Subject: 50 ml wide-mouth bottle for our sampling kits

Hello,

We supply sampling kits to water and soil laboratories. We need a small wide-mouth plastic bottle, complete with its closure, for liquids, pastes and powders. We expect to take 500,000 a year.

Each bottle must hold 50 ml, and users want to read the fill to the nearest 10 ml from outside. The opening must be at least 18 mm clear, for spatulas and pipettes. Bottles stand in straight rows in drawers measuring 400 by 300 mm, with 75 mm of height. We want at least 70 in a drawer. They must also stand safely on a tray tilted by 10 degrees. An empty bottle should weigh no more than 18 g.

Users wear wet gloves and open and close the bottle by hand, without tools. A strong hand may put 2 N m on the closure. The bottle must not leak when it lies on its side, and it must stay tight if the closure works a little loose on the road. No glue, metal, rubber or liner may touch the sample.

Full bottles of watery samples are frozen to -50 °C. Open ones are warmed to 80 °C. Bottles are washed in detergent and wiped or rinsed with 70% ethanol or dilute bleach. Some customers seal them with their own 1 mm wire, so that any opening shows.

We aim to pay 0.20 euro for each complete bottle, with the tooling written off over three years. The closure need not fit any other bottle.

Our supplier is a plastics packaging moulder. It has no tooling that sizes the inside of a neck while a bottle is being formed, and one person per line to close and pack.

Regards,
Purchasing, sampling kits

The designer's answer:

**What the brief comes down to**

The hard points are a closure that seals even when slack, a wet glove working against 2 N m, and a neck that can't be sized inside during forming. Freezing matters too: 50 ml of water becomes about 54.5 ml of ice.

**1. Flat sides, for the hand**

A round bottle using the full 75 mm of height could be about 37.5 mm across. A drawer would hold at least 10 x 7 = 70, so the drawer doesn't rule it out. The glove does. Holding 2 N m on that round wall takes 2000 / 18.75 = 107 N of friction. At a wet friction of 0.2, that means squeezing with about 270 N on each side. On flat walls, thumb and fingers pushing 30 mm apart need only 2000 / 30 = 67 N.

The body is therefore 39.5 mm wide and 34 mm deep, with its shoulder at 52.8 mm. The wider walls give the fingers the longer lever. The 50 ml level stands at 45.8 mm, under the shoulder's inner face at 51.4 mm. To the brim it holds about 61 ml, and the closure takes up about 3 ml of that, which leaves room for the ice.

**2. Two seals, in two pieces**

- A lined screw cap puts a liner against the sample.
- A sealing ring moulded into the cap lifts as soon as the cap backs off.
- A separate plug stays in the neck when the cap is slack.

I choose the plug, with a screw cap to hold it down. The plug's band is 21.2 ± 0.07 mm in a 21 mm bore, so with the bore on size it is 0.13 to 0.27 mm oversize on diameter. Its flange lies on the flat rim as a second seal.

The cap's ceiling lands on the flange, and the skirt then stops 0.9 mm above the ring on the neck. All the clamp force therefore goes through the seal.

**3. Materials**

All three pieces are natural HDPE. It stays tough in the freezer, resists ethanol and bleach, and is translucent enough to show the fill.

The cap is the stressed piece. With friction of 0.2, 2 N m gives a clamp force of 2000 / (0.2 x 12.3 + 0.4 + 0.2 x 11.35), or about 390 N. With a 1.2 mm top and a 1.35 mm skirt, I estimate about 32 MPa at the fillet under the cap's top. HDPE yields at about 25 MPa; PP would just hold, at about 33, but is brittle when frozen. The top is therefore 1.8 mm thick and the skirt 2 mm. Walls half as thick again cut the bending stress by 2.25, while the force's lever grows from 2.1 to 2.4 mm. That leaves 32 / 2.25 x 2.4 / 2.1, or about 16 MPa.

The same force on the rim's 0.7 mm land (50 mm²) gives 8 MPa, which HDPE carries.

**4. Forming the body: blow, then ream**

The room inside is 36.7 mm wide behind a 21 mm bore, so a solid core can't be withdrawn. That leaves blowing.

Injection blow moulding would give a finished bore, but it needs a preform mould and core rods as well as the blow mould. Over 1.5 million bottles, every 15,000 euro of extra tooling adds 1 cent to a 20 cent bottle. I choose extrusion blow moulding and ream the neck right through to 21 mm.

The process shapes the body as follows:

- **Parting:** the mould parts through the middle of the narrow sides. Those sides and the shoulder have 1 degree of draft.
- **Corners:** 3.4 and 3.8 mm radii, because blowing thins the corners to about half the wall.
- **Wall:** 1.4 mm mean. Another 0.3 mm would add about 2.5 g and break the 18 g limit.
- **Base weld:** a channel 8 mm wide and 0.6 mm high runs right across under the base, so the bottle stands on flat areas in front of and behind the weld.
- **Scale:** raised ticks on the back wall at each 10 ml, 8.8 mm apart.

**5. Thread**

A blown thread can't be sharp, so it is round, 0.85 mm deep and nominally 25.5 mm: 25.3 on the neck and 25.7 in the cap. A pitch of 2.5 mm gives two and a half turns on a short neck. The lead angle is under 2 degrees, so friction holds it.

**6. Getting the plug out**

The flange is only 0.1 mm proud of the lip all round, which is no grip. The plug is therefore an open cup with a pull tab standing 8.2 mm high across it. Just above the floor there is 8.7 mm from tab to wall on each side, enough for the end of a slim fingertip. The tab ends 0.3 mm under the cap's ceiling.

**7. The sealing wire**

Two lugs stand in the parting plane, where the mould pinches them solid. Each has a 1.2 mm eye, and two opposite lobes of the cap have the same. The angle at which the cap comes tight varies from cap to cap, so pairs on both sides keep an eye within a quarter turn of a lug.

**Making**

1. Body, HDPE: extrusion blow moulded, flash trimmed, neck reamed mouth down, blown out and leak tested.
2. Plug, HDPE: injection moulded, parted at the top of the flange so that no seam crosses the band. The band is gauged.
3. Cap, HDPE: injection moulded and parted under the star. The threaded core unscrews while eight ribs hold the skirt.
4. Bought parts: none. The wire is the customer's.

**Assembly, by one person, all from above**

1. Let the mouldings finish shrinking, then gauge bore, thread and plug.
2. Stand the body in a rectangular nest.
3. Press the plug down until its flange lands.
4. Screw on the cap to about 1.2 N m.
5. Leak test samples and pack.

**Check against the brief**

- **50 ml:** met, at 45.8 mm, below the shoulder.
- **Reading to 10 ml:** to be tested. A wall 0.1 mm off its mean shifts the 50 ml mark by about 0.7 ml. The ticks carry no figures and must be counted.
- **Opening of 18 mm:** met, 21 mm at the narrowest.
- **Drawer:** met. The outside is 39.6 x 34.3 x 66.7 mm, so 11 x 7 = 77 fit.
- **Tilt of 10 degrees:** met for tipping; sliding on a wet tray is to be tested, since holding still takes a friction of 0.18. The feet reach 13.6 mm from the centre and the empty bottle's centre of mass is about 36 mm up, so it tips at about 21 degrees.
- **18 g:** met as drawn, about 17 g. The catch that draws out the plug must keep within the 1 g left, together with the spread of the wall, where 0.1 mm more adds about 0.8 g.
- **2 N m:** to be tested. I estimate about 16 MPa at the cap's fillet, against the 25 at which HDPE yields.
- **Opening by gloved hand:** missed for the tightest plugs. I estimate about 16 N for a typical plug but up to 40 N for a tight one freshly pushed in, and a pinch gives 15 to 35 N. Less interference would ease this at the cost of the seal with the cap slack. Thick gloved fingers also have little room beside the tab. Before release the cap must therefore be made to draw the plug out as it unscrews, by a catch with enough play to leave the plug seated when the cap is slack. Both have to be worked out, and may cost height. The model doesn't have this catch yet.
- **No leak, cap tight or slack:** to be tested. Creep will relax the clamp force, and faster in the HDPE cap than it would in PP.
- **Sample contact:** met. Only HDPE touches it.
- **Freezing to -50 °C:** to be tested. Ice squeezes the air from about 8 to 3.5 ml, which pushes the plug up with roughly 45 N. With the cap slack, that lifts even a plug gripping with 40 N until the ceiling stops it, so how far the cap may slacken before the band stops sealing has to be worked out. The cap is HDPE like the rest, since a PP one would be brittle when frozen and could break if knocked.
- **80 °C, open:** met, since HDPE softens at about 120 °C under light load and the open bottle carries only its sample. Cap and plug must both be off, because nothing vents the bottle. With only the cap off, air and vapour would push the plug up with over 20 N and could spit hot sample; a plug that leaves with the cap would end that, once the catch is designed. It can't be autoclaved.
- **Washing and disinfecting:** to be tested, since detergent can crack HDPE under lasting stress. The clamp force bends the cap, and the plug's band stretches the neck. A stress-crack-resistant grade must be chosen first. The shoulder slopes only 1 degree, so the bottle should be tilted as it drains.
- **Sealing wire:** 1 mm wire fits the 1.2 mm eyes. Whether every opening shows is to be tested, since with the eyes a quarter turn apart the cap can turn back by up to half a turn before the wire pulls tight. How to run the wire so that unscrewing pulls it at once must be laid down.
- **0.20 euro:** not costed. Reaming instead of a second mould set, the thin wall and the lack of bought parts serve it. Moulds, resin, machine time, reaming and labour must be priced before release.

design.py (build123d, millimetres) builds the pieces and their assembly, and ends with product, the parts list, where each made piece names the folder of its shop programs. Its other words: bodies: what moves as one, the first standing still; joints: a tree, each at 0 in the pose drawn; after: joints that move first; holds_by: the pair that keeps a setting, or hand, or load; stops: copies that meet at the end of a range; order: each copy with the way it comes from, and how far; show: about six seconds of the product at work; comes_out: pulls right out; yearly: how many are made in a year; spec: the ratings, loads, sizes and flows of such a product; lead: screwed in along its way; tolerances: datums, sizes and fits that matter, by piece.

FILE: design.py
"""Square wide-mouth laboratory bottle, 50 ml: blown body, sealing plug and star cap."""
import math

from build123d import *


# Body; its mould parts in the XZ plane
WIDTH, DEPTH, SHOULDER_Z, DRAFT = 39.5, 34, 52.8, 1
CORNER_R, EDGE_R = 3.8, 3.4  # corners of the broad walls, and the edge round them
# The wall is drawn even; blowing thins the corners to about half
WALL = 1.4
ARCH_L, ARCH_H, ARCH_BLEND = 20, 0.5, 2  # in the lower edge of each narrow wall
CHANNEL_W, CHANNEL_H = 8, 0.6  # runs out through both arches, and keeps the whole pinch weld off the bench
SEAM_W, SEAM_H, SEAM_DROP = 0.2, 0.05, 5
ROOT_D, ROOT_R = 26, 0.5
RING_D, RING_Z, RING_H = 27.6, 54.6, 0.8
LUG_X, LUG_TOP, LUG_T, LUG_R = 16.6, 55.3, 1.2, 1.2
EYE_D, LUG_EYE_X, LUG_EYE_Z = 1.2, 14.8, 53.9  # for the sealing wire
MARKS_ML = (10, 20, 30, 40, 50)  # scale on the back wall
TICK_L, TICK_W, TICK_H = 8, 0.6, 0.3

# Neck finish: the maker's own, no standard
RIM_Z = 64.1
# A round thread, 25.3 on the neck and 25.7 in the cap; both are drawn plain at one size
THREAD_D, THREAD_DEPTH, PITCH, TURNS = 25.5, 0.85, 2.5, 2.5  # one start, right hand
LIP_D, LIP_H = 23.4, 0.6  # plain land above the thread
BORE_D = 21  # reamed right through the neck; it leaves 1.3 of wall under the thread's root
LEAD_IN = 0.5  # at the bore, the thread's start and the cap's mouth

# Plug; its origin is under the flange
PLUG_WALL, FLANGE_D = 0.8, 23.6  # the flange passes the cap's thread, 24 across its crests
SQUEEZE, BAND_DEPTH = 0.2, 1.6  # sealing band under the flange, oversize on the diameter
BAND_TOL = 0.07  # either way on the band's diameter, so that every plug is tight in the bore
PLUG_DEPTH, NOSE_D, PLUG_ROOT = 8.5, 20, 0.3
TAB_W, TAB_H, TAB_T, TAB_R = 11, 8.2, 1, 2  # pull tab in the cup, 0.3 under the cap's ceiling
TAB_FOOT, TAB_DRAFT = 2, 0.5  # its foot joins the wall well below the sealing band

# Cap; its origin is in its mouth
CAP_H, SKIRT_D, TOP_T, CAP_DRAFT = 10.4, 29.5, 1.8, 0.5
STAR_D, DISC_D, CAP_R = 33.8, 30.5, 0.3
LOBES, LOBE_W, LOBE_R = 16, 2.8, 0.8
RIBS, RIB_W, RIB_H = 8, 0.8, 0.2
CEILING_R = 0.6
CAP_TURN = -180 / LOBES  # where it comes tight; this varies from cap to cap

RING_TOP = RING_Z + RING_H
THREAD_TOP = RIM_Z - LIP_H - LEAD_IN
PLUG_FLOOR = PLUG_WALL - PLUG_DEPTH
CEILING_Z = CAP_H - TOP_T
CAP_Z = RIM_Z + PLUG_WALL - CEILING_Z


def arc_radius(chord, rise):
    """Radius of the arc that rises so far over its chord."""
    return chord**2 / (8 * rise) + rise / 2


def flask(inset=0):
    """The square part of the body; with an inset, the room inside it."""
    with BuildPart() as half:
        with Locations((0, 0, inset)):
            Box(WIDTH - 2 * inset, DEPTH / 2 - inset, SHOULDER_Z - 2 * inset, align=(Align.CENTER, Align.MIN, Align.MIN))
        draft(half.faces().filter_by(Axis.X) + half.faces().sort_by(Axis.Z)[-1:], Plane.XZ.reverse(), DRAFT)
        ends = half.faces().sort_by(Axis.Y)
        fillet(half.edges() - ends[0].edges() - ends[-1].edges(), CORNER_R - inset)
        fillet(half.faces().sort_by(Axis.Y)[-1].edges(), EDGE_R - inset)
        # Under the base the arches narrow to the channel, so that the halves drag over less of it
        ball = arc_radius(ARCH_L, ARCH_H)
        reach = (ball + CORNER_R - ARCH_H) * math.sin(math.radians(45))
        with Locations(*[(side * (WIDTH / 2 - CORNER_R + reach), 0, CORNER_R - reach) for side in (-1, 1)]):
            Sphere(ball + inset, rotation=(90, 90, 0), mode=Mode.SUBTRACT)
        if not inset:
            arches = half.faces().filter_by(GeomType.SPHERE).edges()
            fillet(arches.filter_by(lambda edge: edge.center().Y > 1), ARCH_BLEND)
        channel = arc_radius(CHANNEL_W, CHANNEL_H)
        with Locations((0, 0, CHANNEL_H - channel)):
            Cylinder(channel + inset, WIDTH, rotation=(0, 90, 0), mode=Mode.SUBTRACT)
        mirror(about=Plane.XZ)
    return half.part


def level(ml):
    """Height at which so many millilitres stand."""
    area = (WIDTH - 2 * WALL - DEPTH / 2 * math.tan(math.radians(DRAFT))) * (DEPTH - 2 * WALL)
    area -= (4 - math.pi) * (EDGE_R - WALL) ** 2
    corners = (2 - math.pi / 2) * ((CORNER_R - WALL) ** 2 * DEPTH + (EDGE_R - WALL) ** 2 * WIDTH)
    channel = 2 / 3 * CHANNEL_W * CHANNEL_H * (WIDTH - 2 * WALL)
    return WALL + (1000 * ml + corners + channel) / area


def body_outside():
    """The body as its mould forms it, without the room inside."""
    foot = SHOULDER_Z - WALL
    with BuildPart() as body:
        add(flask())
        # Neck: root, ring, thread and lip
        with BuildSketch(Plane.XZ) as neck:
            Polygon((0, foot), (ROOT_D / 2, foot), (ROOT_D / 2, RING_Z), (RING_D / 2, RING_Z), (RING_D / 2, RING_TOP),
                    (THREAD_D / 2, RING_TOP), (THREAD_D / 2, THREAD_TOP), (LIP_D / 2, RIM_Z - LIP_H),
                    (LIP_D / 2, RIM_Z), (0, RIM_Z), align=None)
            fillet(neck.vertices().group_by(Axis.X)[-1], 0.4 * RING_H)
        revolve(axis=Axis.Z)
        fillet(body.edges().filter_by(GeomType.ELLIPSE).filter_by(lambda edge: edge.length > ROOT_D), ROOT_R)
        # Lugs for the sealing wire, pinched solid between the halves
        with BuildSketch(Plane.XZ):
            with Locations((0, LUG_TOP)):
                RectangleRounded(2 * LUG_X, LUG_TOP - foot + LUG_R, LUG_R, align=(Align.CENTER, Align.MAX))
        lugs = extrude(amount=LUG_T / 2, both=True, mode=Mode.PRIVATE)
        add(lugs.fillet(LUG_T / 3, lugs.faces().filter_by(Axis.Y).edges()))
        with BuildSketch(Plane.XZ):
            with Locations((-LUG_EYE_X, LUG_EYE_Z), (LUG_EYE_X, LUG_EYE_Z)):
                Circle(EYE_D / 2)
        extrude(amount=LUG_T / 2, both=True, mode=Mode.SUBTRACT)
        # Ticks of the scale, engraved in the back half of the mould
        with BuildSketch(Plane.XZ.offset(-DEPTH / 2)):
            with Locations(*[(0, level(ml)) for ml in MARKS_ML]):
                Rectangle(TICK_L, TICK_W)
        extrude(amount=-TICK_H, taper=20)
    return body.part


def make_body():
    """Blown HDPE; the neck's wall lies on the thread's root, and is reamed for the plug."""
    throat, foot = ROOT_D / 2 - WALL, SHOULDER_Z - 2 * WALL
    with BuildPart() as body:
        add(body_outside())
        # The halves leave a seam all round; it is drawn only where it stands proud at the shoulder
        with BuildSketch(Plane.XZ) as seam:
            with Locations((0, SHOULDER_Z + SEAM_H)):
                Rectangle(WIDTH + 2 * SEAM_H, SEAM_DROP, align=(Align.CENTER, Align.MAX))
            fillet(seam.vertices().group_by(Axis.Y)[-1], CORNER_R + SEAM_H)
        extrude(amount=SEAM_W / 2, both=True)
        add(flask(WALL), mode=Mode.SUBTRACT)
        with BuildSketch(Plane.XZ):
            Polygon((0, foot), (throat, foot), (throat, RING_TOP - WALL), (BORE_D / 2, RING_TOP),
                    (BORE_D / 2, RIM_Z - LEAD_IN), (BORE_D / 2 + LEAD_IN, RIM_Z), (0, RIM_Z), align=None)
        revolve(axis=Axis.Z, mode=Mode.SUBTRACT)
    return body.part


def plug_room():
    """The hollow of the plug's cup, drafted: room for a fingertip on each side of the pull tab."""
    mouth = BORE_D / 2 - PLUG_WALL
    with BuildPart() as tab:
        with BuildSketch(Plane.XY.offset(PLUG_FLOOR)):
            Rectangle(BORE_D, TAB_T)
        extrude(amount=TAB_H, taper=TAB_DRAFT)
        with BuildSketch(Plane.XZ) as outline:
            with Locations((0, PLUG_FLOOR)):
                Polygon((-mouth, 0), (mouth, 0), (mouth, TAB_FOOT), (TAB_W / 2, TAB_H), (-TAB_W / 2, TAB_H),
                        (-mouth, TAB_FOOT), align=None)
            fillet(outline.vertices().group_by(Axis.Y)[-1], TAB_R)
        extrude(amount=TAB_T, both=True, mode=Mode.INTERSECT)
    with BuildPart() as room:
        with BuildSketch(Plane.XZ) as section:
            Polygon((0, PLUG_FLOOR), (NOSE_D / 2 - PLUG_WALL, PLUG_FLOOR), (mouth, -BAND_DEPTH),
                    (mouth + 0.05, PLUG_WALL), (0, PLUG_WALL), align=None)
            fillet(section.vertices().group_by(Axis.Y)[0].sort_by(Axis.X)[-1], PLUG_WALL / 2)
        revolve(axis=Axis.Z)
        add(tab.part, mode=Mode.SUBTRACT)
    return room.part


def make_plug():
    """Moulded HDPE: the band seals in the bore and the flange on the rim."""
    band = (BORE_D + SQUEEZE) / 2
    with BuildPart() as plug:
        with BuildSketch(Plane.XZ) as section:
            Polygon((0, -PLUG_DEPTH), (NOSE_D / 2, -PLUG_DEPTH), (band, -BAND_DEPTH), (band, -PLUG_ROOT),
                    (band + PLUG_ROOT, 0), (FLANGE_D / 2, 0), (FLANGE_D / 2, PLUG_WALL), (0, PLUG_WALL), align=None)
            fillet(section.vertices().group_by(Axis.Y)[0].sort_by(Axis.X)[-1], 1.5 * PLUG_WALL)
        revolve(axis=Axis.Z)
        add(plug_room(), mode=Mode.SUBTRACT)
    return plug.part


def make_cap():
    """Moulded HDPE: it clamps the plug's flange before its skirt reaches the ring."""
    under_star = Plane.XY.offset(CEILING_Z)
    with BuildPart() as cap:
        # Star
        with BuildSketch(under_star) as star:
            Circle(DISC_D / 2)
            with PolarLocations(STAR_D / 2, LOBES):
                RectangleRounded(2 * LOBE_W, LOBE_W, LOBE_R, align=(Align.MAX, Align.CENTER))
            fillet(star.vertices().group_by(lambda corner: round(Vector(corner).length, 2))[0], CAP_R)
        extrude(amount=TOP_T)
        fillet(cap.faces().sort_by(Axis.Z)[-1].edges(), CAP_R)
        # Skirt, threaded inside; the flat ceiling presses on the plug's flange
        with BuildSketch(Plane.XZ) as skirt:
            bore, hem = THREAD_D / 2, SKIRT_D / 2 - CEILING_Z * math.tan(math.radians(CAP_DRAFT))
            Polygon((bore + LEAD_IN, 0), (hem, 0), (SKIRT_D / 2, CEILING_Z), (bore, CEILING_Z), (bore, LEAD_IN), align=None)
            fillet(skirt.vertices().group_by(Axis.Y)[0].sort_by(Axis.X)[-1], CAP_R)
        revolve(axis=Axis.Z)
        inner, outer = cap.edges().filter_by(lambda edge: edge.is_closed).group_by(Axis.Z)[-1].sort_by(SortBy.LENGTH)
        fillet(outer, CAP_R)
        fillet(inner, CEILING_R)
        # Ribs, under every second lobe
        with BuildSketch(under_star):
            with PolarLocations(SKIRT_D / 2 + RIB_H - RIB_W / 2, RIBS, start_angle=360 / LOBES):
                Circle(RIB_W / 2)
        extrude(amount=CAP_R - CEILING_Z, taper=CAP_DRAFT)
        # Eyes for the sealing wire in two opposite lobes, clear of the skirt
        with PolarLocations(STAR_D / 2 - EYE_D, 2):
            Hole(EYE_D / 2)
    return cap.part


if __name__ == "__main__":
    assembly = Compound(children=[
        Location((0, 0, 0)) * make_body(),  # Body-1
        Location((0, 0, RIM_Z)) * make_plug(),  # Plug-1
        Location((0, 0, CAP_Z), (0, 0, CAP_TURN)) * make_cap(),  # Cap-1
    ])

NECK_THREAD = {"male": True, "d": THREAD_D, "pitch": PITCH, "from": [0, 0, THREAD_TOP], "to": [0, 0, RING_TOP]}
CAP_THREAD = {"male": False, "d": THREAD_D, "pitch": PITCH, "from": [0, 0, 0], "to": [0, 0, CEILING_Z - PLUG_WALL]}
CAP_FREE = 360 * TURNS  # the thread lets go
PLUG_CLEAR = PLUG_DEPTH + 1
CAP_LIFT = 15  # once free, the cap is lifted straight off
CAP_CLEAR = CAP_FREE + 360 * CAP_LIFT / PITCH
TIGHT, HARDEST = 1200, 2000  # closing torque, and a hand's full torque, N mm
ON_CAP = {"joint": "cap", "grip": "Cap-1", "at": [SKIRT_D / 2, 0, CAP_Z + CEILING_Z / 2], "hold": "Body-1",
          "by": [["Cap-1", "Body-1"], ["Cap-1", "Plug-1"]], "source": "usual closing torque, opening at half"}
FREE_CAP = {"mate": "bottle neck", "grip": "Cap-1", "at": ON_CAP["at"], "hold": "Body-1", "source": "worked"}
ON_PLUG = {"joint": "plug.slide", "grip": "Plug-1", "hold": "Body-1", "by": [["Plug-1", "Body-1"]], "source": "worked"}
AT_TAB, AT_FLANGE = [0, -TAB_T / 2, RIM_Z + PLUG_FLOOR + TAB_H - TAB_R], [-BORE_D / 2, 0, RIM_Z + PLUG_WALL]

product = {
    "name": "Square wide-mouth HDPE bottle, 50 ml",
    "yearly": 500000,
    "pieces": {
        "Body": {"folder": "body", "material": "HDPE", "finish": "#cfcdbf plastic", "threads": [NECK_THREAD]},
        "Plug": {"folder": "plug", "material": "HDPE", "finish": "#d8d7cc plastic"},
        "Cap": {"folder": "cap", "material": "HDPE", "finish": "#c9c9c2 plastic", "threads": [CAP_THREAD]},
    },
    "bodies": {"bottle": ["Body-1"], "plug": ["Plug-1"], "cap": ["Cap-1"]},
    "joints": [
        {"name": "cap", "type": "screw", "on": "bottle", "moves": "cap", "at": [0, 0, RIM_Z], "axis": [0, 0, 1],
         "pitch": PITCH, "range": [0, CAP_CLEAR], "comes_out": True},
        {"name": "plug", "type": "turn-slide", "on": "bottle", "moves": "plug", "at": [0, 0, RIM_Z], "axis": [0, 0, 1],
         "range": [0, PLUG_CLEAR], "after": {"cap": CAP_CLEAR}, "comes_out": True, "holds_by": ["Plug-1", "Body-1"]},
    ],
    "stops": [
        {"joint": "cap", "at": 0, "between": ["Cap-1", "Plug-1"]},
        {"joint": "plug.slide", "at": 0, "between": ["Plug-1", "Body-1"]},
    ],
    "tolerances": {
        "Plug": {"features": [{"at": [0, (BORE_D + SQUEEZE) / 2, -BAND_DEPTH / 2], "size": [-BAND_TOL, BAND_TOL]}]},
    },
    "order": [
        {"put": ["Body-1"]},
        {"put": ["Plug-1"], "from": [0, 0, 1], "travel": PLUG_CLEAR},
        # The cap comes straight down and is screwed only over its thread
        {"put": ["Cap-1"], "from": [0, 0, 1], "travel": 12, "lead": PITCH, "at": [0, 0, RIM_Z]},
    ],
    "show": [
        {"move": {"cap": CAP_CLEAR}, "seconds": 2.2},
        {"move": {"plug.slide": PLUG_CLEAR}, "seconds": 1},
        {"move": {"plug.slide": 0}, "seconds": 1},
        {"move": {"cap": 0}, "seconds": 2.2},
    ],
    "spec": {
        "size": [WIDTH, DEPTH + TICK_H, CAP_Z + CAP_H],
        "grams": 17,
        "wetted": ["Body-1", "Plug-1"],
        "meets": ["water", "ethanol", "bleach"],
        "range_c": [-50, 80],  # heated only open, with cap and plug off
        "loads": [{"joint": "cap", "newton_metres": HARDEST / 1000}],
        "acts": [
            {"act": "screw cap open", **ON_CAP, "from": 0, "to": CAP_FREE,
             "curve": [[0, 0], [3, TIGHT / 2], [30, 20], [CAP_FREE, 10]]},
            {"act": "lift cap off", **FREE_CAP, "curve": [[0, 0.02], [CAP_LIFT, 0.02]]},
            {"act": "pull plug", **ON_PLUG, "at": AT_TAB, "from": 0, "to": PLUG_CLEAR,
             "curve": [[0, 0], [0.1, 16], [0.9, 13], [2.3, 0], [PLUG_CLEAR, 0]]},
            {"act": "lift", "mate": "bench", "grip": "Body-1", "at": [0, -DEPTH / 2, SHOULDER_Z / 2],
             "curve": [[0, 0.65], [50, 0.65]], "source": "worked"},
            {"act": "push plug in", **ON_PLUG, "at": AT_FLANGE, "from": PLUG_CLEAR, "to": 0,
             "curve": [[PLUG_CLEAR, 0], [2.3, 0], [1.1, 17], [0.1, 18], [0, 25]]},
            {"act": "set cap on", **FREE_CAP, "curve": [[CAP_LIFT, -0.02], [0, -0.02]]},
            {"act": "screw cap close", **ON_CAP, "from": CAP_FREE, "to": 0,
             "curve": [[CAP_FREE, 10], [30, 20], [0, TIGHT]]},
        ],
    },
}
